Foundries, press shops and pallet lines move engine blocks, moulds and stacked loads by hoist, with two people at each station. They need a floor-mounted six-axis robot arm that lifts such a load, turns it any way up and sets it down across a wide cell, for two shifts a day. The cell's control cabinet, with its six servo drives, already exists. So do the grippers and the steel floor plates.

The arm stands in dust and splashed coolant. A fitter must be able to change its cables while it stays bolted to the floor.

The maker is an iron and aluminium foundry with its own machine shop. It has no oven for ageing castings and no machine for grinding gear teeth.

| Target or limit | Value |
|---|---|
| Yearly volume | 300 |
| Payload | 350 kg, its centre 300 mm off the tool face |
| Reach, foot axis to wrist centre | 3,200 mm |
| Speeds, axes 1 to 6 | 120, 100, 100, 180, 130, 230 °/s |
| Turn about the foot | ±180° |
| Wrist: roll, tilt, tool turn | ±200°, ±125°, ±360° |
| Repeatability | ±0.1 mm |
| Mass without load | 1,850 kg |
| Protection | IP54 |
| Tool face | ISO 9409-1, 200 mm bolt circle |
| Floor anchors | M20 |
| Supply | 400 V; three power cables and one signal cable, heavy-duty connectors size 16 B |
| Works cost without cabinet | €32,000 |

The designer's answer:

**What 350 kg asks of each joint**

The load's centre lies 335 + 300 = 635 mm beyond the wrist centre.

- Tilt and roll: 350 × 9.81 × 0.635 = 2.2 kN m, or about 2.3 with the wrist's own weight.
- Shoulder at full reach, 2.8 m ahead of its axis: 350 × 9.81 × 3.435 = 11.8 kN m from the load alone.
- Foot axis: the load's inertia is 350 × 3.83² = 5,100 kg m².

The shoulder decides the layout.

**Keeping the forearm's moment off the shoulder drive**

| Choice | Taken | Rejected, and why |
|---|---|---|
| Elbow drive | At the shoulder, through a crank and a rear link that form a parallelogram | At the elbow: the shoulder drive bears the full 11.8 kN m, plus some 140 kg of motor and reducer 1.15 m out |
| Balancing | Gas spring, 28 kg | Counterweight: 5.0 kN m at 580 mm needs 880 kg |
| Motors of tilt and tool turn | At the wrist | Behind the elbow, with shafts and bevel gears: this saves 15 × 9.81 × (1.40 + 1.67) = 0.45 kN m, but needs finer gearing than the shop can finish |
| Foot drive | Motor 189 mm off the axis, hollow reducer | Motor on the axis: it blocks the cables' way |
| Structure, foot to elbow | Ductile iron castings | Welded plate: too much fitting and welding for the cost aim. Aluminium: yields as cast at about 83 N/mm², and the frame's worst corner sees more |

With the parallelogram, the load asks only 350 × 9.81 × 1.15 = 3.9 kN m of axis 2. The forearm's moment goes through the link to the crank. In exchange, the linkage must not fold flat or stretch. The controller keeps forearm angle minus lower-arm angle between -58.5° and +65°, and that costs some reach.

**Six drives**

Axes 1 to 3 each have the same 7.5 kW motor (48 N m), which saves variants and cost. Rated torque is motor torque × ratio × 0.8, or the reducer's limit if that is less.

| Axis | Total ratio | Asked, standing | Rated | Motor speed |
|---|---|---|---|---|
| 1 | 177 | none | 4.9 kN m | 3,530 rpm |
| 2 | 248 | about 10.7 | 9.0 | 4,130 |
| 3 | 204 | about 5.5 with spring | 7.0 | 3,390 |
| 4 | 129 | 2.3 | 2.38 | 3,880 |
| 5 | 202 | 2.3 | 2.42 | 4,380 |
| 6 | 82 | none if centred | 0.98 | 3,140 |

Axis 2 is worst with the lower arm level. Everything beyond the elbow weighs some 840 kg with the load, which gives 9.5 kN m. The lower arm and link add the rest. The motor holds this with 10,700 / 248 = 43 N m of its 48, but the reducer is 19% over its continuous rating.

Axis 3 bears 350 × 9.81 × 2.307 = 7.9 kN m of load and an estimated 2.6 of arm. The spring pushes 28 kN at 178 mm from the shoulder axis when the forearm is level, and takes off 5.0.

At its 12.25 kN m peak, axis 1 brings the load alone to full speed in 0.9 s. The arm's own inertia lengthens that.

All reducers are cycloidal units whose main bearings carry the pieces bolted to them. Every motor has a brake. The tilt belt pulls at most 42 N m / 41 mm = 1.0 kN, against 1.6 allowed. Its preload must lie between 0.52 and 1.08 kN a strand, so that the slack side stays taut and the tight side within the 1.6.

**Crank, link and elbow**

Crank and rear lever are 580 mm long. At full reach the link stands so oblique that its effective arm is 580 × cos 62.5° = 268 mm. It then pulls about 10.5 / 0.268 = 39 kN, and 84 kN at the drive's peak with the spring. Its waist of some 2,900 mm² sees 29 N/mm² on average.

The link runs beside the crank's arm, 76.5 mm from the arm's middle, and so twists it. The arm is therefore a closed box, 87 mm wide with 11 mm walls. The crank pin overhangs by 32 mm: 84 kN × 32 mm on 60 mm diameter gives about 130 N/mm², so it is alloy steel. A bronze thrust washer stops the link from rolling on its two self-aligning bearings.

The elbow turns on two preloaded tapered bearings. Shims under the pins' flanges set the preload.

**A full circle that still has a stop**

Two fixed blocks would use up part of the circle. Instead, a dog under the frame pushes a swinging lever 35° to either side and then presses it flat against a wall, at 182°. The drive's peak puts about 45 kN on it. After a blow at speed, dog and lever are renewed.

Axes 2 and 3 land on four bumpers, 2° past the range going back and 20° going forward, where the load falls and the brakes need room. Roll and tool turn are ended by the controller alone.

**Castings for 300 a year**

This number pays for patterns and core boxes, but not for steel dies of this size.

| Pieces | Material | Process | What it asks of the shape |
|---|---|---|---|
| Base, swivel frame, lower arm, crank, rear link, elbow housing, wrist body, gear cover, stop dog | Ductile iron | Sand casting; seats milled | Core openings, 4 mm allowance on machined faces |
| Forearm, two shoulder covers, wrist adapter | Aluminium A356, as cast | Sand casting; seats milled | Thick walls in the forearm's neck |
| Six spur gears | 16MnCr5 | Turned, hobbed, case-hardened; bores ground | Backlash for quench distortion |
| Pivot, crank, lever, elbow and stop pins; lever bush | 42CrMo4 | Turned; seats ground | Plain steps |
| Tool flange, cable tubes, balancer pins, pin caps, shaft spacers | C45 | Turned | Round bar or pipe |
| Motor plate; stop lever | C45; S355 | Milled from flat bar | Two set-ups |
| Covers, plates; pointer, shims | S235; stainless 304 | Laser-cut | Flat, no bends |
| Gaskets | NBR, foam | Laser-cut | Flat |
| Back-up board | FR4 | Etched, soldered | Flat, four screw holes |

The forearm is aluminium because iron weighs 2.6 times as much for the same walls, far out on the arm. Unground teeth are acceptable because they run before the reducers: at axis 1's peak, 12,250 / 37.3 / 0.8 / 0.156 m = 2.6 kN on a 28 mm face. Axis 6's are stressed most: 42 N m / 22 mm = 1.9 kN on the 19 mm where its gears of module 2 overlap. With 4.3 for the tooth's form, that is 1,900 / (19 × 2) × 4.3 = 215 N/mm² at the root, where the case-hardened steel bears some 430.

Motors, reducers, belt and pulleys, gas spring, bearings, seals, clamps and connectors are bought.

**Twelve cables through a turning foot**

Each motor has a power and an encoder cable. They lie in a slack loop in the base's dome, with at least 1.2 m between clamps, so ±180° twists them by at most 150° per metre. They rise through a tube of 88 mm bore. Those for axes 4 to 6 go on through the lower arm and elbow, and the last four through the hollow fourth reducer. A hatch opening of 204 × 86 mm behind the connector plate lets a hand reach the base clamp. A battery keeps the encoders' count when the power is off.

**Order of assembly**

1. Fit the stop lever to the base. Build the first reducer, frame and dog together, lower them on, and bolt from below.
2. Put the second reducer into the near cheek from inside. Lower in crank, spring and lower arm as one unit. Push the third reducer in from outside.
3. Hang the link, lower the elbow housing into the fork, and shim its bearings.
4. Add forearm, wrist and tilt drive, then the hatch and the base's covers.

The shoulder covers' screws are reachable at any arm angle.

**Check against the brief**

| Target | Verdict |
|---|---|
| 350 kg at 300 mm | Missed for continuous work: with the lower arm more than about 57° from upright, forward or back, the second reducer is over its rating. Full reach, with the lower arm at 77°, is one such pose. The second reducer must give way to one of the same ratio rated for at least 11.8 kN m, a tenth above the estimate, as the forearm grows heavier too. This needs larger seats in the near cheek and the lower arm, moves the stops round that cheek outward, and adds mass. Axes 4 and 5 aren't yet shown to hold the load: 3 to 5% in hand is too little over an estimated 2.3 kN m. The wrist's weight and centre must be worked out, and stronger motors fitted if they ask more than 2.38 and 2.42 |
| Reach 3,200 mm | Met: 400 + 2,801 = 3,201. The forearm measures 1,672 mm along its axis from elbow to wrist centre, and points 19° down there; with 1,660 mm the reach would fall 10 mm short |
| Speeds | To be tested under load. The fastest motor runs at 4,380 of 4,500 rpm, but lifting at 100°/s with the lower arm level takes 10.7 kN m × 1.75 rad/s / 0.8 = 23 kW, which the 7.5 kW motor can give only briefly, if at all. If its maker's curve doesn't allow 11,800 / 248 / 0.8 = 59 N m at 4,130 rpm for the length of a lift, axis 2 needs a stronger motor that the cabinet's drive can still feed, and axes 1 to 3 no longer share one type. By the same sum of torque and speed, axes 3, 4 and 5 take 12, 9 and 6.5 kW from motors of 7.5, 4.8 and 3.1, so their curves must be checked too |
| Turn and wrist ranges | Met: ±180° at the foot, with the stop at 182°; roll ±200°, tilt ±125°, tool turn ±360° |
| ±0.1 mm | To be tested. Backlash of 0.36 mm in the foot's gears alone is worth 0.2 mm at full reach when the load reverses. That fills the whole ±0.1 mm, so the controller must be set to bring the foot to each exact place from the same side, which costs some time |
| 1,850 kg | Missed: estimated 2,075 kg. Question to the buyer: may the arm weigh this, and what its stronger parts will add? |
| IP54 | To be tested; O-rings, lip seals and gaskets serve it |
| Tool face | Met: eleven M12 threads and a 12 H7 pin hole on 200 mm |
| Floor anchors | Met: eight M20, in an 850 mm square foot |
| Supply | Met: four 16 B sockets, three for power and one for signals, and 400 V motors |
| Cable change in place | To be tested, through the hatch |
| €32,000 | Not costed; iron castings, one motor type for axes 1 to 3, unground teeth and flat sheet serve it; the larger reducer, the thicker castings and any stronger motor work against it |
| 300 a year | To be tested: the processes suit this number, but capacity is not yet known |
| Two shifts a day | Not shown: the life of reducers, bearings, gear flanks, belt and twisting cables has to be worked out from the cell's cycle of loads |

Two castings have thin margins, by estimates still to be tested. The forearm's neck sees about 70 N/mm² at the drives' peaks, where the alloy yields at about 83. The foot of the frame's far horn sees up to 183 standing and 247 at twice the weight, where the iron yields at about 310. If either breaks, arm and load come down, so both must be thickened, though the arm is already too heavy. The neck can grow only toward the belt cover, since the wrist sweeps close past its flanks and cables fill the gap beside the motor. By how much has to be worked out from the metals' fatigue strength, and tested.

**Not yet strong enough for its load**

The model that follows has none of these changes yet. The thicker castings, the second reducer, the motors of axes 2 to 5, the sums of life and cost, and the buyer's answer on mass hold up release.

design.py (build123d, millimetres) builds the pieces and their assembly, and ends with product, the parts list, where each made piece names the folder of its shop programs. Part 1 of 5:

FILE: design.py
"""Six-axis industrial robot arm with a parallelogram drive: 350 kg payload, 3,200 mm reach."""
import math
from collections import defaultdict, namedtuple
from contextlib import contextmanager
from functools import cache

from build123d import *


# ---------------------------------------------------------------- axes and pose
SHOULDER_X, SHOULDER_Z = -400, 970  # axes 2 and 3; the arm reaches toward -x
ARM_LENGTH = 1150  # shoulder to elbow, and the rear link's centres
LEVER, LEVER_DROP = 580, 4  # crank and rear lever, and their angle below the forearm's line
FOREARM_RISE, FOREARM_LENGTH = 300, 1672  # elbow to axis 4, and on to the wrist centre
FLANGE_REACH = 335  # wrist centre to the tool face
LEAN, LIFT, TILT = 20.5, 19, 19.5
SWIVEL_RANGE, SHOULDER_RANGE, LIFT_RANGE, TILT_RANGE = 180, (-60, 90), (-30, 125), 125  # lower arm forward from upright, forearm down from level
OVERRUN, BRAKING = 2, 20  # from the end of a range to its stop; where the load falls forward, axes 2 and 3 have room to brake first
FOLD_RANGE, FOLD_STOPS = (-58.5, 65), (-59.5, 67)  # lift minus shoulder: what the controller allows, and where the parallelogram meets its buffers
STOCK = 4  # machining allowance on castings

# ---------------------------------------------------------------- base
PLATE, PLATE_CORNER, PLATE_HIGH, FOOT_HIGH, FOOT_FROM = 850, 115, 32, 40, 195
FLOOR_BOLT_OUT, FLOOR_BOLT_IN, JACK_AT = 366, 220, 345
BASE_TOP, CARRIER1_SEAT, TUBE1_SEAT = 228, 224, 186
DOME = [(368, 30), (354, 44, 20), (338, 100, 400), (306, 172, 400), (270, BASE_TOP, 12)]  # radius, height, rounding
DOME_INSIDE = [(334, -STOCK), (334, 42, 100), (319, 95, 300), (289, 163, 60), (268, 198, 20), (185, 198, 8), (175, 188, 8), (105, 188, 8), (96, 198, 6), (88, 198), (82, TUBE1_SEAT - STOCK)]
BOX_REAR, BOX_HALF, BOX_TOP = 530, 205, 203  # connector box
CELL_BOX_HALF, CELL_BOX_OUT, CELL_BOX_TOP = 160, 415, 180  # battery box on the far side
BOX_WALL, BOX_WALL_THICK = 338, 12  # shuts both boxes off from the dome
STOP_PIVOT, STOP_SEAT, STOP_SWING, STOP_HALF, STOP_LENGTH, STOP_PIN = 400, 219, 35, 16, 108, 24  # swinging stop of axis 1
STOP_RIBS, STOP_RIB_TOP, BOX_ROOF = ((346, 362), (393, 407)), 242, 188
BUFFER, BUFFER_THICK = 30, 8
BUMPER, BUMPER_THICK, BUMPER_STUD = 36, 12, 10  # on the stops of axes 2 and 3

# ---------------------------------------------------------------- swivel frame
SKIRT, SKIRT_Z, CASE1_SEAT, GEAR_ROOF, FLOOR_TOP = 640, 335, 365, 440, 460
CONE_FOOT, CONE_BLEND, CONE_TOP, CONE_AHEAD, FRAME_WALL = 378, 120, 682, 150, 18
MOTOR1_SEAT, MOTOR1_ANGLE = 482, 230
CHEEK_IN, HORN_IN, MOTOR2_SEAT = 245, 235, 447  # from the middle plane
NEAR_CHEEK, NEAR_CHEEK_OUT, FAR_CHEEK, FAR_CHEEK_OUT = 460, 398, 490, 346
WEB_OUT, DUCT_OUT, PAD_OUT, LIFT_PAD_OUT, LIFT_PAD_Z = 300, 368, 388, 358, 410
RIM_ROUND, HORN_BLEND, RUN_OUT = 10, 30, 0.3  # the body's rim ties the cheeks together, and the far horn's foot is blended into it; both curves run out just past the face that they meet
DUCT_IN, BACK_TOP, BACK_BLEND = CHEEK_IN + 6, 610, 20  # the body's low back runs up into the ducts' rear walls
OUTPUT_Y, PILOT = 232, 4  # output faces of the shoulder reducers; depth of the recesses that centre on outputs
ANCHOR = (444, 511)  # rear pin of the balancer
PORT, DUCT_HOLE = (24, 526), (-306, 752)
Stop = namedtuple("Stop", "radius y forward back")  # where the bumpers lie about the shoulder, and the angles at which they are met
STOP2, STOP3 = Stop(265, -254, 224, 12), Stop(232, 223, 267, 284)

# ---------------------------------------------------------------- lower arm, crank, link
ARM_NEAR, ARM_FOOT, ARM_WALL = -230, 430, 11
SLOT_NEAR, SLOT_FAR, ARCH_TOP, EAR_FAR, EAR = -195, -10, 172, 48, 164  # the foot's slot and its far ear
FORK_IN, FORK_OUT, FORK_BOSS, CAP_SEAT = 172, 255, 228, 232
SUPPORT_Y = 18  # middle of the bearing between lower arm and crank
LINK_Y, LINK_THICK, LINK_EYE = 80, 48, 148
PIN_SHANK, PIN_SEAT, PIN_FLANGE, PIN_FLANGE_THICK, PIN_PRESS = 60, 50, 136, 16, 0.07  # the shanks are s6 in H7, and go in chilled
PIN_STAND, CRANK_PIN_STAND = 61, 106  # from a pin's outer face to its shoulder
EYE_RADIUS, EYE_ANGLE = 180, -113  # balancer pin on the crank
CLEVIS_OUT, CLEVIS_IN, BALANCER_PIN, BALANCER_PIN_FLOOR = 60, 31, 40, 50
BALANCER_TUBE, BALANCER_ROD, BALANCER_EYE, BALANCER_BODY = 90, 50, 96, 620

# ---------------------------------------------------------------- elbow, forearm, wrist
HUB_HALF, HUB, TAPER_SEAT = 168, 206, 121.75
RING_FRONT, GEAR4_FLOOR, RING_REAR, MOTOR4_SEAT = -188, -158, -70, -5  # along the forearm from the elbow
ROOT, BELL, TUBE, FOREARM_WALL = -285, 434, 256, 14
WRIST_X = -FOREARM_LENGTH
CHEEK5_IN, CASE5_SEAT, PLATE5_SEAT, BELT_FLOOR, CHEEK5_OUT, CHEEK5 = 74, 100, 140, 155, 215, 300
OUTPUT5_Y, PILOT5, BELT_Y = 66, 7, 188
BELT_PITCH, BELT_TEETH, BELT_WIDE, BELT_CENTRES, PULLEY_TEETH, BELT_SLIDE = 8, 117, 30, 273, (32, 64), 5
MOTOR5_X = WRIST_X + BELT_CENTRES
BARREL, CASE6_SEAT, BARREL_REAR, GEAR6_REAR, MOTOR6_SEAT = 236, -275, -198, -187, -108  # from the wrist centre
DISC, DISC_Y, DISC_FAR, GUARD_Y, GUARD, GUARD_HOLE = 290, 57, 71, 5, 316, 112
LANE_Y, LANE_CABLES = 30, (16.5, 26)  # the sixth motor's cables cross the tilt axis in a lane that is free from the guard up to here
FLANGE, FLANGE_CIRCLE, FLANGE_RECESS, FLANGE_THICK, FLANGE_HUB = 250, 200, 125, 24, 12  # ISO 9409-1-200

# ---------------------------------------------------------------- drives
Motor = namedtuple("Motor", "side length cap cap_length flange spigot circle screw shaft reach hub rotor")
LARGE = Motor(176, 233, 82, 53, 20, 114.3, 200, 12, 35, 79, 34, 112)
FOURTH = Motor(150, 208, 80, 30, 15, 130, 165, 10, 28, 99, 29, 94)
FIFTH = Motor(130, 206, 82, 30, 14, 110, 145, 8, 22, 72, 26, 82)
SIXTH = FIFTH._replace(reach=96, hub=30)
Input = namedtuple("Input", "shaft hub screw seat")  # the keyed end of a reducer, and where its shoulder lies
INPUT5, INPUT6 = Input(25, 30, 10, 170), Input(25, 36, 10, -222)
SHAFT_SHOULDER, OVERHANG = 6, 1  # a motor's shoulder before its flange; a hub stands over its shaft's end, so that the washer clamps it
KEY = {22: (6, 2.5, 2.8), 25: (8, 3, 3.3), 28: (8, 3, 3.3), 35: (10, 3, 3.3)}  # DIN 6885 by shaft: width, how far it stands out, depth in the hub
Stage = namedtuple("Stage", "module pinion wheel wide")
STAGE1, STAGE4, STAGE6 = Stage(3, 22, 104, 28), Stage(2.5, 22, 80, 25), Stage(2, 22, 44, 18)
BACKLASH = 0.06  # each gear, in modules
RATIO1, RATIO2, RATIO3, RATIO4, RATIO5, RATIO6 = 37.34, 248, 203.52, 35.61, 101, 41  # the cycloidal reducers
GEAR1_Z, GEAR4_X = 405, -102  # where the centre gears seat on their sleeves
CABLE_TUBE, CABLE_TUBE_BORE, CABLE_TUBE_LENGTH, CABLE_TUBE_SEAT, CABLE_TUBE_COLLAR, PRESS = 100, 88, 272, 101, 104, 0.1
SLEEVE_PILOT = 116
SLIP = 0.08  # clearance of a spigot, taken off the shaft
CLEAR = {3: 3.4, 4: 4.5, 5: 5.5, 6: 6.6, 8: 9, 10: 11, 12: 13.5, 16: 17.5, 20: 22}
HEAD = {3: 5.5, 4: 7, 5: 8.5, 6: 10, 8: 13, 10: 16, 12: 18, 16: 24, 20: 30}
SINK = {6: 11, 8: 15, 10: 18, 12: 20, 16: 25}
PITCH = {3: 0.5, 4: 0.7, 5: 0.8, 6: 1, 8: 1.25, 10: 1.5, 12: 1.75, 16: 2, 20: 2.5, 24: 3}

CUT, KEEP = Mode.SUBTRACT, Mode.INTERSECT
UP, DOWN, NEAR, FAR, FRONT, REAR = (0, 0, 1), (0, 0, -1), (0, -1, 0), (0, 1, 0), (-1, 0, 0), (1, 0, 0)


# ---------------------------------------------------------------- sketches and features
def polar(radius, angle, centre=(0, 0)):
    return centre[0] + radius * math.cos(math.radians(angle)), centre[1] + radius * math.sin(math.radians(angle))


def ring(radius, count, start=0):
    return [polar(radius, start + 360 * k / count) for k in range(count)]


def mirrored(half):
    """A closed outline from its half on one side of the first axis."""
    return [*half, *[(u, -v, *r) for u, v, *r in reversed(half) if v]]


def centres(stage):
    return stage.module * (stage.pinion + stage.wheel) / 2


def facing(origin, normal, spin=0):
    """A place on a face: z is the outward normal."""
    return Plane(origin, x_dir=(0, 1, 0) if normal[0] else (1, 0, 0), z_dir=normal).location * Rot(0, 0, spin)


def joined(arcs):
    """The face inside arcs (start, middle, end) and points, with straight lines between them."""
    rim = []
    for arc, following in zip(arcs, arcs[1:] + arcs[:1]):
        if len(arc) == 3:
            rim.append(Edge.make_three_point_arc(*arc))
        if (arc[-1] - following[0]).length > 1e-5:
            rim.append(Edge.make_line(arc[-1], following[0]))
    return Face(Wire(rim))


def outline(corners):
    """A polygon; a third number rounds that corner, as far as its sides allow."""
    arcs = []
    for before, (u, v, *radius), after in zip(corners[-1:] + corners[:-1], corners, corners[1:] + corners[:1]):
        corner = Vector(u, v)
        a, b = Vector(*before[:2]) - corner, Vector(*after[:2]) - corner
        if not radius:
            arcs.append((corner,))
            continue
        half = math.acos(a.normalized().dot(b.normalized())) / 2
        run = min(radius[0] / math.tan(half), *(side.length * (0.5 if len(end) == 3 else 0.95) for side, end in ((a, before), (b, after))))
        a, b = a.normalized(), b.normalized()
        arcs.append((corner + a * run, corner + (a + b).normalized() * run * (1 - math.sin(half)) / math.cos(half), corner + b * run))
    return joined(arcs)


def wrapped(circles):
    """The outline of a band drawn anticlockwise round circles (u, v, radius); a negative radius is a hollow."""
    normals = [math.degrees(math.atan2(b[1] - a[1], b[0] - a[0]) - math.acos((a[2] - b[2]) / math.dist(a[:2], b[:2]))) for a, b in zip(circles, circles[1:] + circles[:1])]
    arcs = []
    for (u, v, radius), start, end in zip(circles, normals[-1:] + normals[:-1], normals):
        sweep = (end - start) % 360 - (360 if radius < 0 else 0)
        arcs.append(tuple(Vector(polar(radius, start + sweep * f, (u, v))) for f in ((0, 0.5, 1) if radius else (0,))))
    return joined(arcs)


def disc(d, centre=(0, 0)):
    return Pos(*centre) * Face(Wire.make_circle(d / 2))


def oblong(u0, u1, v0, v1, *radius):
    return outline([(u0, v0, *radius), (u1, v0, *radius), (u1, v1, *radius), (u0, v1, *radius)])


def centred(size, *radius):
    return oblong(-size[0] / 2, size[0] / 2, -size[1] / 2, size[1] / 2, *radius)


def slot(a, b, d):
    return wrapped([(*a, d / 2), (*b, d / 2)])


BATCHES = []


@contextmanager
def together(mode=Mode.ADD):
    """The features of this block go into the part in one step."""
    BATCHES.append([])
    yield
    if solids := BATCHES.pop():
        add(solids, mode=mode)


def put(solids, mode=Mode.ADD):
    if BATCHES:
        BATCHES[-1].extend(solids)
    else:
        add(solids, mode=mode)


def prism(place, sketch, low, high, mode=Mode.ADD, edge=0, taper=0, form=fillet):
    """Extrudes a sketch from low to high along the place's z. edge rounds or chamfers both rims, or (first, second) each."""
    with BuildPart(mode=Mode.PRIVATE) as feature:
        extrude(Pos(0, 0, low) * sketch, amount=abs(high - low), dir=(0, 0, math.copysign(1, high - low)), taper=taper)
        for level, size in zip((low, high), edge if isinstance(edge, tuple) else (edge, edge)):
            if size:
                form(feature.edges().filter_by(lambda e: abs(e.position_at(0.4).Z - level) < 1e-4), size)
    put([place * feature.part], mode)


def blend(radius, where=lambda point: True):
    """Rounds the seams that the last feature left, or those of them whose middle lies in a given place."""
    fillet(edges(Select.NEW).filter_by(lambda e: where(e.position_at(0.5))), radius)


def upright(sketch, z0, z1, mode=Mode.ADD, **form):
    prism(Location(), sketch, z0, z1, mode, **form)


def across(sketch, y0, y1, mode=Mode.ADD, **form):
    """The sketch lies in x and z."""
    prism(Plane.XZ.location, sketch, -y0, -y1, mode, **form)


def along(sketch, x0, x1, mode=Mode.ADD, **form):
    """The sketch lies in y and z."""
    prism(Plane.YZ.location, sketch, x0, x1, mode, **form)


def revolved(profile):
    with BuildPart(mode=Mode.PRIVATE) as feature:
        revolve(Plane.XZ * outline(profile), Axis.Z)
    return feature.part


def turned(profile, place=Location(), mode=Mode.ADD):
    """Revolves a profile of (radius, height) about the place's z."""
    put([place * revolved(profile)], mode)


def stepped(outside, inside=()):
    """The profile of a round piece from steps (diameter, from, to, and chamfers at from and to; negative ones flare), both rising."""
    def side(steps, way):
        points = []
        for d, low, high, *chamfers in steps:
            first, last = chamfers or (0, 0)
            points += [(d / 2 - way * first, low), (d / 2, low + abs(first))] if first else [(d / 2, low)]
            points += [(d / 2, high - abs(last)), (d / 2 - way * last, high)] if last else [(d / 2, high)]
        return points
    return side(outside, 1) + side(inside or [(0, outside[0][1], outside[-1][2])], -1)[::-1]


# A round cut on a casting, along its place's z: d across, from top down to floor, round a cored hole; lead chamfers its mouth at z = 0.
Seat = namedtuple("Seat", "place d top floor cored lead", defaults=(0, 0))
# Holes at points of a place. kind: drill, tap or ream. sink, sunk: a counterbore.
Holes = namedtuple("Holes", "place points d depth kind sink sunk", defaults=("drill", 0, 0))


def tapped(place, points, size, depth):
    return Holes(place, points, size, depth, "tap")


def cleared(place, points, size, depth, sunk=0):
    return Holes(place, points, CLEAR[size], depth, "drill", SINK[size] if sunk else 0, sunk)


def machine(*features):
    """Cuts the seats, then the holes."""
    with together(CUT):
        for place, d, top, floor, _, lead in (feature for feature in features if isinstance(feature, Seat)):
            mouth = [(d / 2, -lead), (d / 2 + lead, 0), (d / 2 + lead, top)] if lead else [(d / 2, top)]
            turned([(0, floor), (d / 2, floor), *mouth, (0, top)], place)
    with together(CUT):
        for place, points, d, depth, _, sink, sunk in (feature for feature in features if isinstance(feature, Holes)):
            tool = revolved(stepped([(d, -depth, -sunk), (sink, -sunk, 0)] if sink else [(d, -depth, 0)]))
            put([place * Pos(*point) * tool for point in points])


def spots(holes, rise=0):
    """Where the screws of a hole pattern bear."""
    return [holes.place * Pos(u, v, rise - holes.sunk) for u, v in holes.points]


def threads(*patterns):
    return [{"male": False, "d": h.d, "pitch": PITCH[h.d], "from": spot.position, "to": (spot * Pos(0, 0, -h.depth)).position} for h in patterns for spot in spots(h)]


# ---------------------------------------------------------------- where the links stand
SHOULDER = (SHOULDER_X, SHOULDER_Z)
ON_ARM = Pos(SHOULDER_X, 0, SHOULDER_Z) * Rot(0, LEAN, 0)
ON_CRANK = Pos(SHOULDER_X, 0, SHOULDER_Z) * Rot(0, LIFT + LEVER_DROP, 0)
ON_LINK = Pos((ON_CRANK * Pos(LEVER, 0, 0)).position) * Rot(0, LEAN, 0)
ON_ELBOW = Pos((ON_ARM * Pos(0, 0, ARM_LENGTH)).position) * Rot(0, LIFT, 0)
ON_FOREARM = ON_ELBOW * Pos(0, 0, FOREARM_RISE)
ON_WRIST = ON_FOREARM * Pos(WRIST_X, 0, 0) * Rot(0, -TILT, 0)
LEVER_TIP = polar(LEVER, -LEVER_DROP)
EYE = polar(EYE_RADIUS, EYE_ANGLE)
EYE_IN_POSE = polar(EYE_RADIUS, EYE_ANGLE - LIFT - LEVER_DROP, SHOULDER)
BALANCER_LENGTH = math.dist(ANCHOR, EYE_IN_POSE)
ON_BALANCER = Pos(ANCHOR[0], 0, ANCHOR[1]) * Rot(0, math.degrees(math.atan2(EYE_IN_POSE[0] - ANCHOR[0], EYE_IN_POSE[1] - ANCHOR[1])), 0)
MOTOR1_AT = polar(centres(STAGE1), MOTOR1_ANGLE)
MOTOR4_Y, MOTOR6_Y = -centres(STAGE4), -centres(STAGE6)

# ---------------------------------------------------------------- what the reducers and their neighbours share
CARRIER1, CASE1, CASE1_FLANGE, CASE1_SPIGOT, CARRIER1_BOLTS, CASE1_SCREWS = 400, 505, 560, 480, ring(140, 12, 15), ring(266, 24, 7.5)
OUTPUT2, CASE2_REAR, COVER, OUTPUT2_BOLTS, COVER_SCREWS = 315, 340, 406, ring(125, 18, 10), ring(183, 4, 45)
# A shoulder reducer's case: its spigot, its flange and the screws in it; from the middle plane, where the flange and the cover seat and where the case ends.
Shoulder = namedtuple("Shoulder", "spigot flange screws seat cover_seat end")
AXIS2 = Shoulder(390, 440, ring(207, 24, 7.5), 287, 372, 390)  # it goes in from between the cheeks
AXIS3 = Shoulder(353, 395, [p for k, p in enumerate(ring(187, 24)) if k % 6 != 3], 300, 335, 382)  # it goes in from outside
CARRIER4, CASE4, CASE4_SPIGOT, CARRIER4_SCREWS, CASE4_SCREWS = 320, 430, 360, ring(115, 12, 15), ring(200, 16, 11.25)
OUTPUT5, CASE5_SPIGOT, CASE5_FLANGE, OUTPUT5_SCREWS, CASE5_SCREWS = 190, 228, 268, ring(76, 12, 15), ring(124, 16, 11.25)
CASE6, CASE6_SPIGOT, OUTPUT6, CASE6_SCREWS, OUTPUT6_BOLTS = 222, 176, 140, ring(100, 12, 15), ring(45, 12, 15)
SLEEVE_SCREWS, PIN_SCREWS, PIN_CAP_SCREWS, CAP_SCREWS = ring(70, 6), ring(60, 8, 22.5), ring(16, 4, 45), ring(82, 12, 15)
PIVOT_BEARING, PIVOT_BEARING_WIDE, CLIP_GROOVE, CLIP_THICK = 90, 28, 93.5, 3  # BS2-2210 and DIN 472 90 x 3
TAPER_BEARING, TAPER_BORE, TAPER_WIDE, ELBOW_PIN = 140, 80, 28.25, 100  # 30216
TUBE_SEAL, SEAL_WIDE = 120, 12
PORT_RING, SMALL_RING, MIDDLE_RING, LARGE_RING = 12, 115, 202, 304  # grooves of the O-rings in the carriers' faces
GREASE_WAY, WAY1_AT, WAY2_AT = 8, (0, 182), polar(146, -120)  # new grease goes in at the motor's side, and drives the old through the reducer to a plug at the output
ZERO_PIN = 6  # each joint has a reamed hole on both its sides; the mastering gauge's two pins enter them at zero only
GASKET, GASKET_SQUEEZED, FOAM, FOAM_SQUEEZED = 2, 1.6, 5, 3.4
SHEET, TAPPED_SHEET, POINTER_SHEET = 3, 4, 2

# ---------------------------------------------------------------- where the harness is clamped
Clamp = namedtuple("Clamp", "bore stand stud wall wide", defaults=(12, 6, 22))  # stand: from the wall to the middle of the cables
BASE_CLAMP, TUBE_CLAMP, FRAME_CLAMP, ARM_CLAMP, WRIST_CLAMP = Clamp(78, 70, wide=30), Clamp(78, 106, wide=30), Clamp(33, 172), Clamp(33, 84), Clamp(21, 21, 6, 2, 14)
BASE_RUN_Z, FRAME_RUN_Y, FRAME_RUN_Z, ARM_RUN_X, ELBOW_RUN_X, FOREARM_RUN_Y = 118, -102, 815, -135, -8, 22
POCKET_RUN_X, POCKET_RUN_Y = WRIST_X + 182, 96  # in front of the fifth motor, below the wrist's sweep
BASE_CLAMP_PLACE = facing((296, 0, BASE_RUN_Z + BASE_CLAMP.stand), DOWN)
TUBE_CLAMP_PLACE = facing((0, -TUBE_CLAMP.stand, FLOOR_TOP + 24), FAR, -90)  # out of the crank's way; all twelve cables twist between this one and the base's
FRAME_CLAMP_PLACE = facing((-15, FRAME_RUN_Y - FRAME_CLAMP.stand, FRAME_RUN_Z), FAR)
ARM_CLAMP_PLACE = facing((ARM_RUN_X, ARM_CLAMP.stand, 540), NEAR, 90)
ELBOW_CLAMP_PLACE = facing((ELBOW_RUN_X + ARM_CLAMP.stand, 0, 72), FRONT, 90)
FOREARM_CLAMP_PLACE = facing((-1124, FOREARM_RUN_Y + ARM_CLAMP.stand, 0), NEAR)
POCKET_CLAMP_PLACE = facing((POCKET_RUN_X - WRIST_CLAMP.stand, POCKET_RUN_Y, 40), REAR, 90)
WRIST_CLAMP_PLACE = facing((-80, LANE_Y + 12, 0), NEAR)


def stud_thread(place, size=12, wall=0):
    """For a clamp or a buffer: blind, or from the other side through a wall."""
    return tapped(place * Pos(0, 0, -wall) * Rot(180, 0, 0), [(0, 0)], size, wall) if wall else tapped(place, [(0, 0)], size, 1.75 * size)


def zero_hole(origin, normal, depth=10):
    return Holes(facing(origin, normal), [(0, 0)], ZERO_PIN, depth, "ream")


def aslant(x, y, z, angle):
    """A place whose z lies at an angle from +x toward +z."""
    return Pos(x, y, z) * Rot(0, 90 - angle, 0)


def bumper_seats(stop):
    """About the shoulder: the seats of an axis's two bumpers. The one that ends the way forward looks clockwise."""
    return [Pos(SHOULDER_X, 0, SHOULDER_Z) * Rot(0, -angle, 0) * facing((stop.radius, stop.y, 0), way) * Pos(0, 0, -BUMPER_THICK) for angle, way in ((stop.forward, DOWN), (stop.back, UP))]


def motor_screws(motor):
    return ring(motor.circle / 2, 4, 45)


def hub_seat(motor):
    """How far from a motor's flange its spacer ends, and the hub begins."""
    return motor.reach + OVERHANG - motor.hub


def bearing_seats(place, rim, play=0):
    """The bore of a pivot bearing whose outer face lies rim below the place, with its shoulder and circlip groove; the ring can slide by play each way."""
    return [Seat(place, PIVOT_BEARING, STOCK, -rim - PIVOT_BEARING_WIDE - play, 72, 1), Seat(place * Pos(0, 0, play - rim), CLIP_GROOVE, CLIP_THICK + 0.15, 0, PIVOT_BEARING)]


def pin_seats(place, wall):
    """The flush pocket, bore and threads of a flanged pivot pin."""
    floor = place * Pos(0, 0, -PIN_FLANGE_THICK)
    return [Seat(place, PIN_FLANGE + 3, STOCK, -PIN_FLANGE_THICK, PIN_SHANK - 8), Seat(floor, PIN_SHANK, 0, PIN_FLANGE_THICK - wall, PIN_SHANK - 8, 1), tapped(floor, PIN_SCREWS, 8, 16)]


def clevis_seats(centre):
    """The bore of a balancer pin, which ends blind in the far ear."""
    face, floor = (facing((centre[0], y, centre[1]), NEAR) for y in (-CLEVIS_OUT, BALANCER_PIN_FLOOR))
    return [Seat(face, 80, STOCK, 0), Seat(face, BALANCER_PIN, 0, -CLEVIS_OUT - BALANCER_PIN_FLOOR, 0, 1), tapped(floor, [(0, 0)], 12, 23)]


def clamp_pad(place, spacing=60, size=8, high=10):
    """A cast pad for the two threads of a cable clamp."""
    prism(place, slot((-spacing / 2, 0), (spacing / 2, 0), 32), -high - 6, 0, edge=(0, 2), form=chamfer)


def pad_holes(place, spacing=60, size=8):
    return tapped(place, [(-spacing / 2, 0), (spacing / 2, 0)], size, 1.5 * size)


# ---------------------------------------------------------------- base
PANEL = facing((BOX_REAR, 0, 118), REAR)
PANEL_SIZE, PANEL_WINDOW, PANEL_SCREWS = (370, 156), (316, 112), [(u, v) for u in (-172, -80, 80, 172) for v in (-68, 68)]
LID = facing((0, CELL_BOX_OUT, 112), FAR)
LID_SIZE, LID_SCREWS = (270, 116), [(u, v) for u in (-123, 0, 123) for v in (-47, 47)]
PANEL_FACED, LID_FACED = (-210, 210, -118, 92), (-165, 165, -75, 68)
KEY_NOTCH_ANGLE, KEY_NOTCH_FLOOR, KEY_NOTCH_FLARE = -88, 172, 20
BOARD_AT, BOARD_OUTLET = 52, 10  # on the lid; the plug that feeds the encoders
HATCH = facing((BOX_WALL + BOX_WALL_THICK, 0, BASE_RUN_Z), REAR)  # a hand reaches the harness's clamp through it, and the harness comes out with its plate
HATCH_SIZE, HATCH_WINDOW, HATCH_SCREWS, ENTRY = (250, 108), (204, 86), [(u, v) for u in (-114, 114) for v in (-36, 36)], 80
HATCH_HOLES = tapped(HATCH, HATCH_SCREWS, 6, BOX_WALL_THICK)
LEAD_HOLE = Holes(facing((BOARD_AT + BOARD_OUTLET, BOX_WALL + BOX_WALL_THICK, LID.position.Z), FAR), [(0, 0)], 16, BOX_WALL_THICK)
STOP_PLACE = facing((STOP_PIVOT, 0, STOP_SEAT), UP)
BASE_FLOOR_HOLES = Holes(facing((0, 0, FOOT_HIGH), UP), [(a * u, b * v) for u, v in ((FLOOR_BOLT_OUT, FLOOR_BOLT_IN), (FLOOR_BOLT_IN, FLOOR_BOLT_OUT)) for a in (-1, 1) for b in (-1, 1) if (a, u) != (1, FLOOR_BOLT_OUT)] + [(FLOOR_BOLT_OUT, b * 262) for b in (-1, 1)], CLEAR[20], FOOT_HIGH)
BASE_JACKS = tapped(BASE_FLOOR_HOLES.place, [(a * JACK_AT, b * JACK_AT) for a in (-1, 1) for b in (-1, 1)], 20, FOOT_HIGH)
BASE_DOWELS = Holes(BASE_FLOOR_HOLES.place, [(-JACK_AT - 22, b * (JACK_AT - 42)) for b in (-1, 1)], 20, FOOT_HIGH, "ream")
BASE_TOP_CUTS = [Seat(facing((0, 0, BASE_TOP), UP), CARRIER1, STOCK, -PILOT, CABLE_TUBE - 8, 1)]
BASE_STOP_CUTS = [Seat(STOP_PLACE, 60, STOCK, 0), Seat(STOP_PLACE, STOP_PIN, 0, BOX_ROOF - STOP_SEAT, 0, 1)]
DRAIN1_PLACE = facing((0, 300, 210), FAR)  # lets the old grease out from under the first reducer
DRAIN1_HOLES = [tapped(DRAIN1_PLACE, [(0, 0)], 12, 18), Holes(DRAIN1_PLACE, [(0, 0)], 10.2, DRAIN1_PLACE.position.Y - WAY1_AT[1] + 7), Holes(facing((0, 0, CARRIER1_SEAT), UP), [WAY1_AT], GREASE_WAY, 14)]
BASE_ZERO = zero_hole((-328, 0, 216), FRONT)
TUBE1_PLACE = facing((0, 0, TUBE1_SEAT), DOWN)
CARRIER1_HOLES = cleared(TUBE1_PLACE, CARRIER1_BOLTS, 16, CARRIER1_SEAT - TUBE1_SEAT, 6)
BASE_UNDER_CUTS = [Seat(TUBE1_PLACE, 172, STOCK, 0, CABLE_TUBE - 8), Seat(TUBE1_PLACE, CABLE_TUBE_SEAT, 0, TUBE1_SEAT - BASE_TOP, CABLE_TUBE - 8, 1), CARRIER1_HOLES]
EARTH_HOLE = tapped(PANEL, [(-150, -95)], 8, 15)  # for the protective conductor
BASE_SIDE_HOLES = [tapped(PANEL, PANEL_SCREWS, 6, 15), tapped(LID, LID_SCREWS, 6, 15), tapped(facing((0, -BOX_HALF, 110), NEAR), [(u, v) for u in (425, 495) for v in (-25, 25)], 6, 8)]


def swung_stop(side):
    """The room that the stop lever takes at one end of its swing."""
    return Pos(STOP_PIVOT, 0) * Rot(0, 0, side * STOP_SWING) * oblong(-STOP_LENGTH, 0, -STOP_HALF, STOP_HALF)


@cache
def base_casting():
    half = PLATE / 2
    foot = outline([(FOOT_FROM, half, 6), (FOOT_FROM, 270), (270, FOOT_FROM), (half, FOOT_FROM, 6), (half, half, PLATE_CORNER)])
    notch, inside = Rot(0, 0, KEY_NOTCH_ANGLE), BOX_WALL + BOX_WALL_THICK
    with BuildPart(mode=Mode.PRIVATE) as dome_room:
        turned([(0, -STOCK), *DOME_INSIDE, (0, TUBE1_SEAT - STOCK)])
        prism(notch, slot((270, 0), (360, 0), 58), KEY_NOTCH_FLOOR - 12, BASE_TOP, CUT, taper=-KEY_NOTCH_FLARE)
    with BuildPart(mode=Mode.PRIVATE) as ribs:  # a wall on two ribs ends the stop's swing
        for ends in STOP_RIBS:
            along(outline([(60, BOX_ROOF), (134, BOX_ROOF), (85, STOP_RIB_TOP, 5), (60, STOP_RIB_TOP)]), *ends)
        upright(oblong(STOP_RIBS[0][0], STOP_RIBS[1][1], 44, 66) - swung_stop(-1), BOX_ROOF, STOP_RIB_TOP)
    with BuildPart() as base:
        with together():
            turned([(0, 30), *DOME, (0, BASE_TOP)])
            upright(centred((PLATE - 12, PLATE - 12), PLATE_CORNER), 6, PLATE_HIGH, edge=(0, 4))
            for quarter in range(4):
                prism(Rot(0, 0, 90 * quarter), foot, -STOCK, FOOT_HIGH, edge=(0, 3))
            upright(outline(mirrored([(200, 150), (365, 150, 20), (400, BOX_HALF, 15), (BOX_REAR + STOCK, BOX_HALF, 10)])), 6, BOX_TOP, edge=(0, 8))
            upright(oblong(-CELL_BOX_HALF, CELL_BOX_HALF, 200, CELL_BOX_OUT + STOCK, 10), 6, CELL_BOX_TOP, edge=(0, 8))
            upright(outline(mirrored([(290, 160), (360, 160, 20), (393, BOX_HALF + 7, 15), (420, BOX_HALF + 7, 8)])), 20, FOOT_HIGH + 8, edge=(0, 5))  # plinth of the connector box
            prism(DRAIN1_PLACE, disc(30), -26, 0, edge=(0, 3))
            across(outline([(-280, 130), (-328, 146, 8), (-328, BASE_TOP - 2, 4), (-262, BASE_TOP - 2), (-262, 205)]), -19, 19, edge=3)  # zero mark of axis 1
            upright(oblong(262, STOP_PIVOT, -20, 20), BOX_ROOF, STOP_SEAT - 6)  # ties the stop's pivot to the dome
            upright(disc(52, (STOP_PIVOT, 0)), BOX_ROOF, STOP_SEAT + STOCK)
            put([ribs.part, ribs.part.mirror(Plane.XZ)])
        with together(CUT):
            put([dome_room.part])
            upright(outline(mirrored([(inside, 136, 8), (372, 136, 20), (407, BOX_HALF - 14, 15), (BOX_REAR - 20, BOX_HALF - 14, 12)])), 20, BOX_ROOF, edge=5, form=chamfer)
            upright(oblong(230, BOX_WALL, -136, 136, 12), 20, BOX_ROOF, edge=6, form=chamfer)
            for near, far in ((230, BOX_WALL), (inside, CELL_BOX_OUT - 20)):
                upright(oblong(-CELL_BOX_HALF + 11, CELL_BOX_HALF - 11, near, far, 12), 18, CELL_BOX_TOP - 11, edge=6, form=chamfer)
            prism(HATCH, centred(HATCH_WINDOW, 20), -BOX_WALL_THICK - 1, 1)
            prism(PANEL, centred(PANEL_WINDOW, 12), -30, STOCK)
            prism(LID, oblong(-110, 110, -35, 35, 10), -30, STOCK)
            upright(disc(CABLE_TUBE - 8), 150, BASE_TOP + STOCK)
            prism(notch, slot((270, 0), (360, 0), 42), KEY_NOTCH_FLOOR, BASE_TOP + 1, edge=(16, 0), taper=-KEY_NOTCH_FLARE)  # lets a key reach the screws under the frame
            for centre in BASE_JACKS.points:  # a shallow ring marks each jack screw's place
                upright(disc(66, centre) - disc(52, centre), FOOT_HIGH - 2, FOOT_HIGH + 1)
    return base.part


@cache
def make_base():
    with BuildPart() as base:
        add(base_casting())
        with together(CUT):
            upright(oblong(-PLATE, PLATE, -PLATE, PLATE), -2 * STOCK, 0)
            prism(PANEL, oblong(*PANEL_FACED), 0, STOCK)
            prism(LID, oblong(*LID_FACED), 0, STOCK)
        machine(*BASE_TOP_CUTS, *BASE_STOP_CUTS, *BASE_UNDER_CUTS, *BASE_SIDE_HOLES, EARTH_HOLE, stud_thread(BASE_CLAMP_PLACE), BASE_FLOOR_HOLES, BASE_JACKS, BASE_DOWELS,
                *DRAIN1_HOLES, HATCH_HOLES, LEAD_HOLE, BASE_ZERO)
    return base.part


# ---------------------------------------------------------------- swivel frame
UNDER_FRAME, CASE1_PLACE, ROOF_PLACE = (facing((0, 0, z), DOWN) for z in (SKIRT_Z, CASE1_SEAT, GEAR_ROOF))
DOG_CIRCLE, DOG_PIN, DOG_PIN_LONG, DOG_PIN_OUT = 301, 16, 40, 18
DOG_SCREWS, DOG_PINS = ([polar(DOG_CIRCLE, 180 + side * angle) for angle in angles for side in (-1, 1)] for angles in ((18.5, 24), (13.5,)))
FRAME_UNDER_CUTS = [Seat(UNDER_FRAME, SKIRT + 6, STOCK, 0, CASE1_FLANGE), Seat(UNDER_FRAME, CASE1_FLANGE + 6, 0, SKIRT_Z - CASE1_SEAT, CASE1_SPIGOT - 8),
                    Seat(CASE1_PLACE, CASE1_SPIGOT, 0, -24, CASE1_SPIGOT - 16, 1), Seat(ROOF_PLACE, TUBE_SEAL, 0, -SEAL_WIDE, CABLE_TUBE + 6, 1),
                    tapped(CASE1_PLACE, CASE1_SCREWS, 12, 26), tapped(UNDER_FRAME, DOG_SCREWS, 12, 34), Holes(UNDER_FRAME, DOG_PINS, DOG_PIN, DOG_PIN_LONG - DOG_PIN_OUT + 2, "ream")]
MOTOR1_PLACE = facing((*MOTOR1_AT, MOTOR1_SEAT), UP)
FRAME_MOTOR_CUTS = [Seat(MOTOR1_PLACE, LARGE.spigot, 0, -10, LARGE.spigot - 10, 1), tapped(MOTOR1_PLACE, motor_screws(LARGE), 12, 26)]
FRAME_CLEVIS_CUTS = clevis_seats(ANCHOR)
LIFT_PADS = [facing((x, side * LIFT_PAD_OUT, LIFT_PAD_Z), (0, side, 0)) for x in (-190, 170) for side in (-1, 1)]
FRAME_PAD = facing((52, -DUCT_OUT - 4, 664), NEAR, -15)
PORT_PLACE = facing((PORT[0], -PAD_OUT, PORT[1]), NEAR)
BUMPER_SEATS = bumper_seats(STOP2) + bumper_seats(STOP3)
OIL1_PLACE, OIL1_POINTS = facing((0, 0, FLOOR_TOP + 8), UP), [polar(190, angle) for angle in (110, -38)]  # grease in and air out
ZERO_PADS = [facing((SHOULDER_X - d / 2 - 2, side * (CHEEK_IN + 22), SHOULDER_Z), FRONT) for side, d in ((-1, NEAR_CHEEK), (1, FAR_CHEEK))]
FRAME_JIG_HOLES = [*[pad_holes(place, size=16) for place in LIFT_PADS], pad_holes(FRAME_PAD), *[stud_thread(place, BUMPER_STUD) for place in BUMPER_SEATS],
                   stud_thread(FRAME_CLAMP_PLACE), *[zero_hole(place.position, FRONT, 6) for place in ZERO_PADS]]
TUBE_CLAMP_HOLE = stud_thread(TUBE_CLAMP_PLACE, wall=22)
OIL1_HOLE = tapped(OIL1_PLACE, OIL1_POINTS, 12, FLOOR_TOP + 8 - GEAR_ROOF)


def on_shoulder(side, y, outward=True):
    """A place on the shoulder's axis, y from the middle plane."""
    return facing((SHOULDER_X, side * y, SHOULDER_Z), (0, side if outward else -side, 0))


NEAR_ROOM_FLOOR = AXIS2.cover_seat - 2
NEAR_CHEEK_CUTS = [Seat(on_shoulder(-1, NEAR_CHEEK_OUT), COVER, 0, NEAR_ROOM_FLOOR - NEAR_CHEEK_OUT, AXIS2.spigot - 8, 1), Seat(on_shoulder(-1, NEAR_ROOM_FLOOR), AXIS2.spigot, 0, AXIS2.seat - NEAR_ROOM_FLOOR, AXIS2.spigot - 8),
                   Seat(on_shoulder(-1, AXIS2.seat), AXIS2.flange + 1, 0, -STOCK, AXIS2.spigot - 8), tapped(on_shoulder(-1, AXIS2.seat, False), AXIS2.screws, 12, 30)]
FAR_CHEEK_CUTS = [Seat(on_shoulder(1, DUCT_OUT), COVER, 0, AXIS3.seat - DUCT_OUT, AXIS3.spigot - 8, 1), Seat(on_shoulder(1, AXIS3.seat), AXIS3.spigot, 0, CHEEK_IN - AXIS3.seat, AXIS3.spigot - 8, 1),
                  tapped(on_shoulder(1, AXIS3.seat), AXIS3.screws, 12, 34)]


def cone(inset, low, high, mode=Mode.ADD):
    """The frame's body rises from the skirt and leans forward; seen from above it is round."""
    def middle(z):
        return CONE_AHEAD * min(0, CONE_FOOT - z) / (CONE_TOP - CONE_FOOT), 0, z

    with BuildLine(mode=Mode.PRIVATE) as spine:
        if low < CONE_FOOT:
            FilletPolyline(middle(low), middle(CONE_FOOT), middle(high), radius=CONE_BLEND)
        else:
            Line(middle(low), middle(high))
    sweep(Pos(middle(low)) * disc(SKIRT - 2 * inset), spine.wire(), normal=UP, mode=mode)


def behind_bumper(angle, way, radius):
    """In x and z: a point on the seat of a bumper that is met at an angle, and looks anticlockwise (1) or clockwise (-1)."""
    return polar(BUMPER_THICK, angle - 90 * way, polar(radius, angle, SHOULDER))

@cache
def frame_casting():
    top, nook, foot = (-420, 748), (-120, 547), (-106, 451)  # under the duct, and down the side pad's front
    ahead, crest = (tuple(Vector(a) + (Vector(a) - Vector(b)) * share)[:2] for a, b, share in ((top, nook, 0.4), (nook, foot, 1)))
    web = outline([(-380, 800), (-60, 560), (-60, 420), (168, 420), (168, 618, 150), (138, 700, 300), (-200, 1100), (-400, 1000)])
    duct = outline([(-470, 802), top, (*nook, 50), foot, (120, 470), (120, 600), (76, 682, 20), (-226, 800), (-300, 880)])
    duct_room = outline([(-348, 744), (-348, 727), (-100, 559), (-90, 490), (100, 490), (100, 596), (62, 668), (-232, 780)])
    roof = Plane((76, 0, 682), x_dir=(0, 1, 0), z_dir=(302, 0, -118)).location  # along the duct's top
    side_pad = outline([foot, (163, 446, 25), (163, 548, 45), (70, 604, 200), (-20, 630, 200), (*crest, 20)])
    lug = wrapped([(*ANCHOR, 76), (250, 455, 10), (250, 392, 10), (345, 365, 18)])
    near_horn = outline([(*behind_bumper(STOP2.forward, -1, 298), 8), (-496, 706, 400), (-400, 668, 400), (-230, 600), (-400, 790), behind_bumper(STOP2.forward, -1, 205)])
    far_horn = outline([(*behind_bumper(angle, way, radius), 10) for angle, way, radii in ((STOP3.forward, -1, (206, 303)), (STOP3.back, 1, (308, 208))) for radius in radii])
    ledge = outline([behind_bumper(STOP2.back, 1, 224), (-186, 900), (-132, 950, 40), (*behind_bumper(STOP2.back, 1, 288), 4)])
    with BuildPart(mode=Mode.PRIVATE) as near_cheek:  # the lower arm's lug lands on its horn
        turned([(0, HORN_IN), (NEAR_CHEEK / 2, HORN_IN), (NEAR_CHEEK / 2, NEAR_CHEEK_OUT, 10), (0, NEAR_CHEEK_OUT)], on_shoulder(-1, 0))
        across(near_horn, -HORN_IN, 8 - WEB_OUT, edge=(0, 9))
        blend(14, lambda p: p.Y < -CHEEK_IN and p.X < SHOULDER_X + 20)
        across(disc(NEAR_CHEEK + 6, SHOULDER), 0, -CHEEK_IN, CUT)
    with BuildPart(mode=Mode.PRIVATE) as rim:
        cone(RUN_OUT, CONE_FOOT + CONE_BLEND, CONE_TOP - RUN_OUT)
        fillet(rim.faces().sort_by(Axis.Z)[-1].edges(), RIM_ROUND)
        across(far_horn, STOP3.y - 20, FAR_CHEEK_OUT - 2, edge=(6, 4))  # it stands between the crank's two lugs
        blend(HORN_BLEND)
    with BuildPart() as frame:
        cone(0, SKIRT_Z - STOCK, CONE_TOP + RUN_OUT)
        fillet(frame.faces().sort_by(Axis.Z)[-1].edges(), RIM_ROUND)
        across(outline([ahead, (*nook, 50), foot, (-60, foot[1]), (-60, ahead[1])]), -PAD_OUT, PAD_OUT)
        blend(34, lambda p: p.X < -100 and foot[1] + 10 < p.Z < CONE_TOP + 50)
        upright(oblong(-SKIRT, SKIRT, 10 - DUCT_OUT, DUCT_OUT - 10), 0, CONE_TOP, KEEP)
        for side in (-1, 1):
            upright(outline([(-246, side * LIFT_PAD_OUT, 6), (-134, side * LIFT_PAD_OUT, 6), (-134, side * 230), (-296, side * 104)]), LIFT_PAD_Z - 28, LIFT_PAD_Z + 28, edge=4)
            blend(8)
        with together():
            for side in (-1, 1):
                across(duct, side * DUCT_IN, side * DUCT_OUT, edge=(0, 10))
                across(duct & oblong(0, SKIRT, 0, BACK_TOP + 2 * BACK_BLEND), side * (DUCT_IN - 2 * BACK_BLEND), side * DUCT_IN)  # joins it to the body's back
            put([near_cheek.part, rim.part])
            across(outline([(-360, 670), (-290, 670), (-360, 717)]), DUCT_IN, FAR_CHEEK_OUT - 8)  # fills the cleft between far horn and duct
        with together():
            for side in (-1, 1):
                across(web, side * (WEB_OUT - 26), side * WEB_OUT, edge=(0, 4), form=chamfer)
                prism(roof, outline([(side * (WEB_OUT - 4), -4), (side * (DUCT_OUT - 10), -4), (side * (DUCT_OUT - 10), 0), (side * WEB_OUT, 22, 14), (side * WEB_OUT, 40), (side * (WEB_OUT - 4), 40)]), -330, -14)
                across(side_pad, side * (CHEEK_IN + 3), side * PAD_OUT, edge=(0, 3), form=chamfer)
                turned([(0, 392), (52, 396), (118, 452), (0, 452)], Pos(26, side * 258, 0))  # gusset under the pad
                upright(outline([(112, side * LIFT_PAD_OUT, 6), (228, side * LIFT_PAD_OUT, 6), (250, side * 130), (112, side * 230)]), LIFT_PAD_Z - 28, LIFT_PAD_Z + 28, edge=2.5, form=chamfer)
            across(ledge, -HORN_IN - 3, 20 - WEB_OUT)
            turned(stepped([(FAR_CHEEK, CHEEK_IN, FAR_CHEEK_OUT, 4, 5)]), on_shoulder(1, 0))
        cone(FRAME_WALL, 402, CONE_TOP - 20, CUT)
        along(outline([(92, 536, 20), (-30, 544, 120), (-128, 510, 150), (-178, 456, 24), (-150, 428, 20), (72, 428, 20)]), -460, -255, CUT)  # front window
        blend(5, lambda p: math.hypot(p.X + CONE_AHEAD * (p.Z - CONE_FOOT) / (CONE_TOP - CONE_FOOT), p.Y) > SKIRT / 2 - 5)
        with together(CUT):
            upright(outline(mirrored([(-415, 0, 300), (-380, 150, 200), (-290, CHEEK_IN - 2, 60), (-100, CHEEK_IN - 2, 60), (0, DUCT_IN, 60), (400, DUCT_IN)])), BACK_TOP, CONE_TOP + 6, edge=(BACK_BLEND, 0))
            along(oblong(-70, 210, 478, 640, 25), 60, 330)
            for side in (-1, 1):
                across(duct_room, side * (CHEEK_IN - 10), side * (DUCT_OUT - 15), edge=(0, 6), form=chamfer)
                across(outline([(114, 470), (138, 494), (138, 542), (58, 590), (-64, 590), (-88, 566), (-88, 494), (-64, 470)]), side * (DUCT_OUT - 40), side * (PAD_OUT - 16), edge=(0, 6), form=chamfer)
                across(disc(70, DUCT_HOLE), side * (DUCT_OUT - 30), side * (NEAR_CHEEK_OUT + 1))
            for place in LIFT_PADS:  # hollow from below, behind their threads
                upright(slot(*[(place.position.X + u, place.position.Y * 0.865) for u in (-24, 24)], 40), LIFT_PAD_Z - 37, LIFT_PAD_Z + 12)
            across(Pos(*SHOULDER) * (disc(FAR_CHEEK - 26) & outline([(0, 0), (300, -110), (300, 300), (-300, 300), (-300, -300)])), AXIS3.seat + STOCK, DUCT_OUT)  # keeps the far cheek's walls even
            turned(stepped([(AXIS2.flange + 4, HORN_IN - 2, AXIS2.seat - STOCK), (AXIS2.spigot - 8, AXIS2.seat - STOCK, NEAR_ROOM_FLOOR + STOCK), (COVER - 8, NEAR_ROOM_FLOOR + STOCK, 420)]), on_shoulder(-1, 0))
            turned(stepped([(AXIS3.spigot - 8, CHEEK_IN - 1, AXIS3.seat + STOCK), (COVER - 8, AXIS3.seat + STOCK, 420)]), on_shoulder(1, 0))
        with together():
            turned([(0, 400), (256, 400), (252, FLOOR_TOP - 10), (242, FLOOR_TOP), (82, FLOOR_TOP), (74, FLOOR_TOP + 6), (0, FLOOR_TOP + 6)])  # gear room
            prism(MOTOR1_PLACE, oblong(-89, 89, -89, 89, 20), -34, STOCK)
            for centre in OIL1_POINTS:
                prism(OIL1_PLACE, disc(36, centre), -20, 0)
            across(lug, -CLEVIS_IN, -CLEVIS_OUT, edge=(0, 2), form=chamfer)
            across(lug, CLEVIS_IN, CLEVIS_IN + 48, edge=(0, 2), form=chamfer)
            across(outline([(260, 385), (345, 356), (400, 396), (370, 440), (260, 450)]), -CLEVIS_IN - 6, CLEVIS_IN + 6)
            across(disc(76, ANCHOR), -CLEVIS_IN - 6, -CLEVIS_OUT - STOCK)
            clamp_pad(FRAME_PAD, high=14)
            for place in ZERO_PADS:
                prism(place, oblong(-14, 14, -24, 24, 5), -6, 0)
            across(Pos(*SHOULDER) * oblong(-242, -210, -16, 16, 3), CHEEK_IN + 8, CHEEK_IN - 4)  # the far pad runs on over the cheek's inner face
            prism(TUBE_CLAMP_PLACE, oblong(-30, 16, -16, 16, 6), -22, 0)
        with together(CUT):
            turned(stepped([(CASE1_FLANGE - 2, SKIRT_Z - STOCK, CASE1_SEAT - STOCK), (CASE1_SPIGOT - 8, CASE1_SEAT - STOCK, GEAR_ROOF, 0, 3), (CABLE_TUBE + 6, GEAR_ROOF, 500)]))
            turned(stepped([(84, -50, -24), (LARGE.spigot - 10, -24, STOCK)]), MOTOR1_PLACE)
            prism(PORT_PLACE, disc(46), -45, 1)
    return frame.part


@cache
def make_swivel_frame():
    with BuildPart() as frame:
        add(frame_casting())
        prism(MOTOR1_PLACE, oblong(-90, 90, -90, 90), 0, STOCK, CUT)
        machine(*FRAME_UNDER_CUTS, *FRAME_MOTOR_CUTS, *FRAME_CLEVIS_CUTS, *NEAR_CHEEK_CUTS, *FAR_CHEEK_CUTS, *FRAME_JIG_HOLES, TUBE_CLAMP_HOLE, OIL1_HOLE)
    return frame.part


# ---------------------------------------------------------------- lower arm
ARM_OUTPUT = facing((0, -OUTPUT_Y - PILOT, 0), NEAR, LEAN)
ARM_FOOT_CUTS = [Seat(ARM_OUTPUT, OUTPUT2 + 40, STOCK, 0), Seat(ARM_OUTPUT, OUTPUT2, 0, -PILOT, 0, 1), tapped(ARM_OUTPUT * Pos(0, 0, -PILOT), OUTPUT2_BOLTS, 16, 28)]
ARM_DRAIN = tapped(ARM_OUTPUT * Pos(0, 0, -PILOT), [WAY2_AT], 12, OUTPUT_Y + SLOT_NEAR)  # its plug is in the slot
ARM_LUG = (STOP2.forward - SHOULDER_RANGE[1] - BRAKING, STOP2.back - SHOULDER_RANGE[0] + OVERRUN)  # the angles of its two ends, which meet the bumpers
LEVER_BUFFER_PLACE = facing((437, -12, -36), DOWN)  # on the elbow housing; it lands on the rest when the forearm rises
LEVER_REST = Pos(0, 0, ARM_LENGTH) * Rot(0, -FOLD_STOPS[0], 0) * LEVER_BUFFER_PLACE * Pos(0, 0, BUFFER_THICK)
LEVER_REST_LONG = 142
LINK_AT_STOP = polar(LEVER, FOLD_STOPS[1] - LEVER_DROP)
LINK_BUFFER_PLACE = aslant(LINK_AT_STOP[0], LINK_Y - 6, LINK_AT_STOP[1], 25) * Pos(0, 0, -LINK_EYE / 2 - BUFFER_THICK)  # the link's lower eye meets it when the forearm drops
ARM_ZERO = zero_hole((-ARM_FOOT / 2 - 5, SLOT_NEAR - 16, 0), FRONT, 12)
SUPPORT_PLAY = 2.5  # the two reducers set where arm and crank lie, so the bearing between them floats
ARM_SUPPORT_CUTS = bearing_seats(facing((0, EAR_FAR, 0), FAR), EAR_FAR - SUPPORT_Y - PIVOT_BEARING_WIDE / 2, SUPPORT_PLAY)
ARM_WINDOW = (-3, 803)
ARM_PADS = [facing((0, ARM_NEAR - 9, z), NEAR) for z in (538, 990)]
ARM_CLAMP_WALL = 32
ARM_CLAMP_HOLE, ARM_HAND_HOLE = stud_thread(ARM_CLAMP_PLACE, wall=ARM_CLAMP_WALL), (-25, ARM_CLAMP_PLACE.position.Z)


def fork_cuts(side):
    face, floor = (facing((0, side * y, ARM_LENGTH), (0, side, 0)) for y in (FORK_OUT, CAP_SEAT))
    return [Seat(face, FORK_BOSS + 4, STOCK, 0, 180), Seat(face, 190, 0, CAP_SEAT - FORK_OUT, ELBOW_PIN - 8), Seat(floor, ELBOW_PIN, 0, FORK_IN - CAP_SEAT, ELBOW_PIN - 8, 1), tapped(floor, CAP_SCREWS, 10, 20)]


def crotch(grow, mode):
    """The hollow of the fork: its floor is a saddle. The rear falls away under the elbow's lever at full reach"""
    half, spine = FORK_IN + grow, [(x, 0, z - 1.7 * grow) for x, z in ((-300, 638), (-70, 914), (280, 340))]
    flank = [(half, 1400), (half, 164, 700), (half - 42, 96, 260)]
    with BuildLine(mode=Mode.PRIVATE) as floor:
        FilletPolyline(*spine, radius=50)
    sweep(Pos(spine[0]) * (Plane.YZ * outline([*[(-y, *rest) for y, *rest in flank], (0, 0, 110), *flank[::-1]])), floor.wire(), normal=REAR, mode=mode)


def arch(grow=0):
    """The slot in the foot, in y and z."""
    middle = (SLOT_NEAR + SLOT_FAR) / 2
    return slot((middle, -400), (middle, ARCH_TOP - (SLOT_FAR - SLOT_NEAR) / 2), SLOT_FAR - SLOT_NEAR + 2 * grow)


def arm_side(inset=0):
    return wrapped([(u, v, radius - inset) for u, v, radius in ((0, 0, ARM_FOOT / 2), (150, 235, 100), (1095, 925, -1000), (0, ARM_LENGTH, 108), (230, 570, 500), (33, 265, 300))])


@cache
def arm_room():
    """The core of the lower arm, open into the slot of its foot."""
    w = ARM_WALL
    with BuildPart() as room:
        across(arm_side(w) & outline([(-215, 100), (-275, 300), (-275, 1010), (250, 1010), (250, 400), (215, 100)]), ARM_NEAR + w, 300)
        along(outline([(SLOT_NEAR + 20, 100), (SLOT_NEAR + 20, 190), (ARM_NEAR + w + 1, 250), (ARM_NEAR + w + 1, 1020), (240 - w, 1020), (184 - w, 750, 600), (EAR_FAR - w, 385, 500), (EAR_FAR - w, 175, 30), (SLOT_FAR - 20, 140), (SLOT_FAR - 20, 100)]), -300, 300, KEEP)
        crotch(w + 1, CUT)
        along(arch(w + 1), -300, -70, CUT)  # the arch is closed at the front; the harness comes in behind
        prism(ARM_CLAMP_PLACE, disc(32), -60, 0, CUT)
        prism(LINK_BUFFER_PLACE, disc(36), -30, 10, CUT)
        across(disc(126, ARM_WINDOW), ARM_NEAR, ARM_NEAR + 30, CUT)
    return room.part


@cache
def lower_arm_casting():
    ear = wrapped([(-300, -300, 0), (300, -300, 0), (300, 152, 0), (235, 25, 110), (0, 0, -EAR / 2), (-122, 18, 40), (-300, 162, 0)])  # its front passes the crank's clevis at full reach
    room, (front, rear) = arm_room(), ARM_LUG
    middle = (front + rear) / 2
    with BuildPart() as arm:
        across(arm_side(), ARM_NEAR, 300)
        along(outline([(ARM_NEAR - 10, -300), (EAR_FAR, -300), (EAR_FAR, 382, 500), (184, 750, 600), (250, 1040, 600), (250, 1300), (ARM_NEAR - 10, 1300)]), -300, 300, KEEP)
        fillet(arm.edges().filter_by(lambda e: abs(e.tangent_at(0.5).Y) < 0.9), 9)
        along(arch(), -300, 300, CUT)
        blend(7)
        crotch(0, CUT)
        with together(CUT):
            across(ear, SLOT_FAR - 60, EAR_FAR + 1)
            put([room])
        with together():
            across(disc(OUTPUT2 + 34), SLOT_NEAR - 8, -OUTPUT_Y - PILOT - STOCK)
            for way in (-1, 1):
                across(disc(FORK_BOSS, (0, ARM_LENGTH)), way * FORK_IN, way * (FORK_OUT + STOCK), edge=(3, 0), form=chamfer)
            across(outline([(*polar(241, front), 3), (*polar(293, front), 3), (*polar(308, middle), 270), (*polar(282, rear), 3), (*polar(243, rear), 3), (*polar(260, middle), 230)]), ARM_NEAR + 5, 30 - WEB_OUT, edge=(0, 2), form=chamfer)  # stop lug
            for place in ARM_PADS:
                clamp_pad(place)
            prism(LINK_BUFFER_PLACE, disc(36), -24, 0)
            prism(ARM_CLAMP_PLACE, disc(28), -ARM_CLAMP_WALL, -8)  # the drill starts square on this boss
            prism(LEVER_REST, oblong(-20, 20, -14, 16, 6), 0, LEVER_REST_LONG)
        with together(CUT):
            across(disc(150), SLOT_NEAR - 22, SLOT_NEAR, edge=(6, 0), form=chamfer)
            across(disc(72), SLOT_FAR - 1, EAR_FAR + 1)
            for way in (-1, 1):
                turned(stepped([(ELBOW_PIN - 8, FORK_IN - 1, CAP_SEAT + STOCK), (182, CAP_SEAT + STOCK, 270)]), facing((0, 0, ARM_LENGTH), (0, way, 0)))
            turned(stepped([(94, -46, -24), (106, -24, 1, 0, -4)]), facing((ARM_WINDOW[0], ARM_NEAR, ARM_WINDOW[1]), NEAR))  # core print
            across(disc(125, ARM_HAND_HOLE), 40, 200)  # core print, and the way to the cable clamp
            upright(slot((ARM_RUN_X + 12, 0), (ARM_RUN_X + 56, 0), 96), 720, 980)  # the harness leaves here
    return arm.part


@cache
def make_lower_arm():
    with BuildPart() as arm:
        add(lower_arm_casting())
        machine(*ARM_FOOT_CUTS, ARM_DRAIN, *ARM_SUPPORT_CUTS, *fork_cuts(-1), *fork_cuts(1), *map(pad_holes, ARM_PADS), ARM_CLAMP_HOLE, stud_thread(LINK_BUFFER_PLACE, 8), ARM_ZERO)
    return arm.part


# ---------------------------------------------------------------- crank
CRANK_RIM, CRANK_NOSE, CRANK_ARM = 380, 55, (LINK_Y + LINK_THICK / 2 + 9, LINK_Y + PIVOT_BEARING_WIDE / 2 + CRANK_PIN_STAND)
CRANK_WALL = 11  # the arm is a closed box, since the link pulls beside it
CRANK_OUTPUT = facing((0, OUTPUT_Y + PILOT, 0), FAR, -LIFT - LEVER_DROP)
SUPPORT_PIN_PLACE = facing((0, SUPPORT_Y + PIVOT_BEARING_WIDE / 2 + PIN_STAND, 0), FAR)
CRANK_PIN_PLACE = facing((LEVER, CRANK_ARM[1], 0), FAR)
CRANK_HUB_CUTS = [Seat(CRANK_OUTPUT, CRANK_RIM + 6, STOCK, 0, 170), Seat(CRANK_OUTPUT, OUTPUT2, 0, -PILOT, 170, 1), tapped(CRANK_OUTPUT * Pos(0, 0, -PILOT), OUTPUT2_BOLTS, 16, 28)]
THRUST, THRUST_THICK, THRUST_PLAY = 120, 8, 0.3  # a washer between crank and link keeps the link from rolling on its two self-aligning bearings
THRUST_PLACE = facing((LEVER, LINK_Y + LINK_THICK / 2 + THRUST_PLAY + THRUST_THICK, 0), NEAR)
THRUST_SEAT = Seat(THRUST_PLACE, THRUST + 8, STOCK, 0, PIN_SHANK - 8)
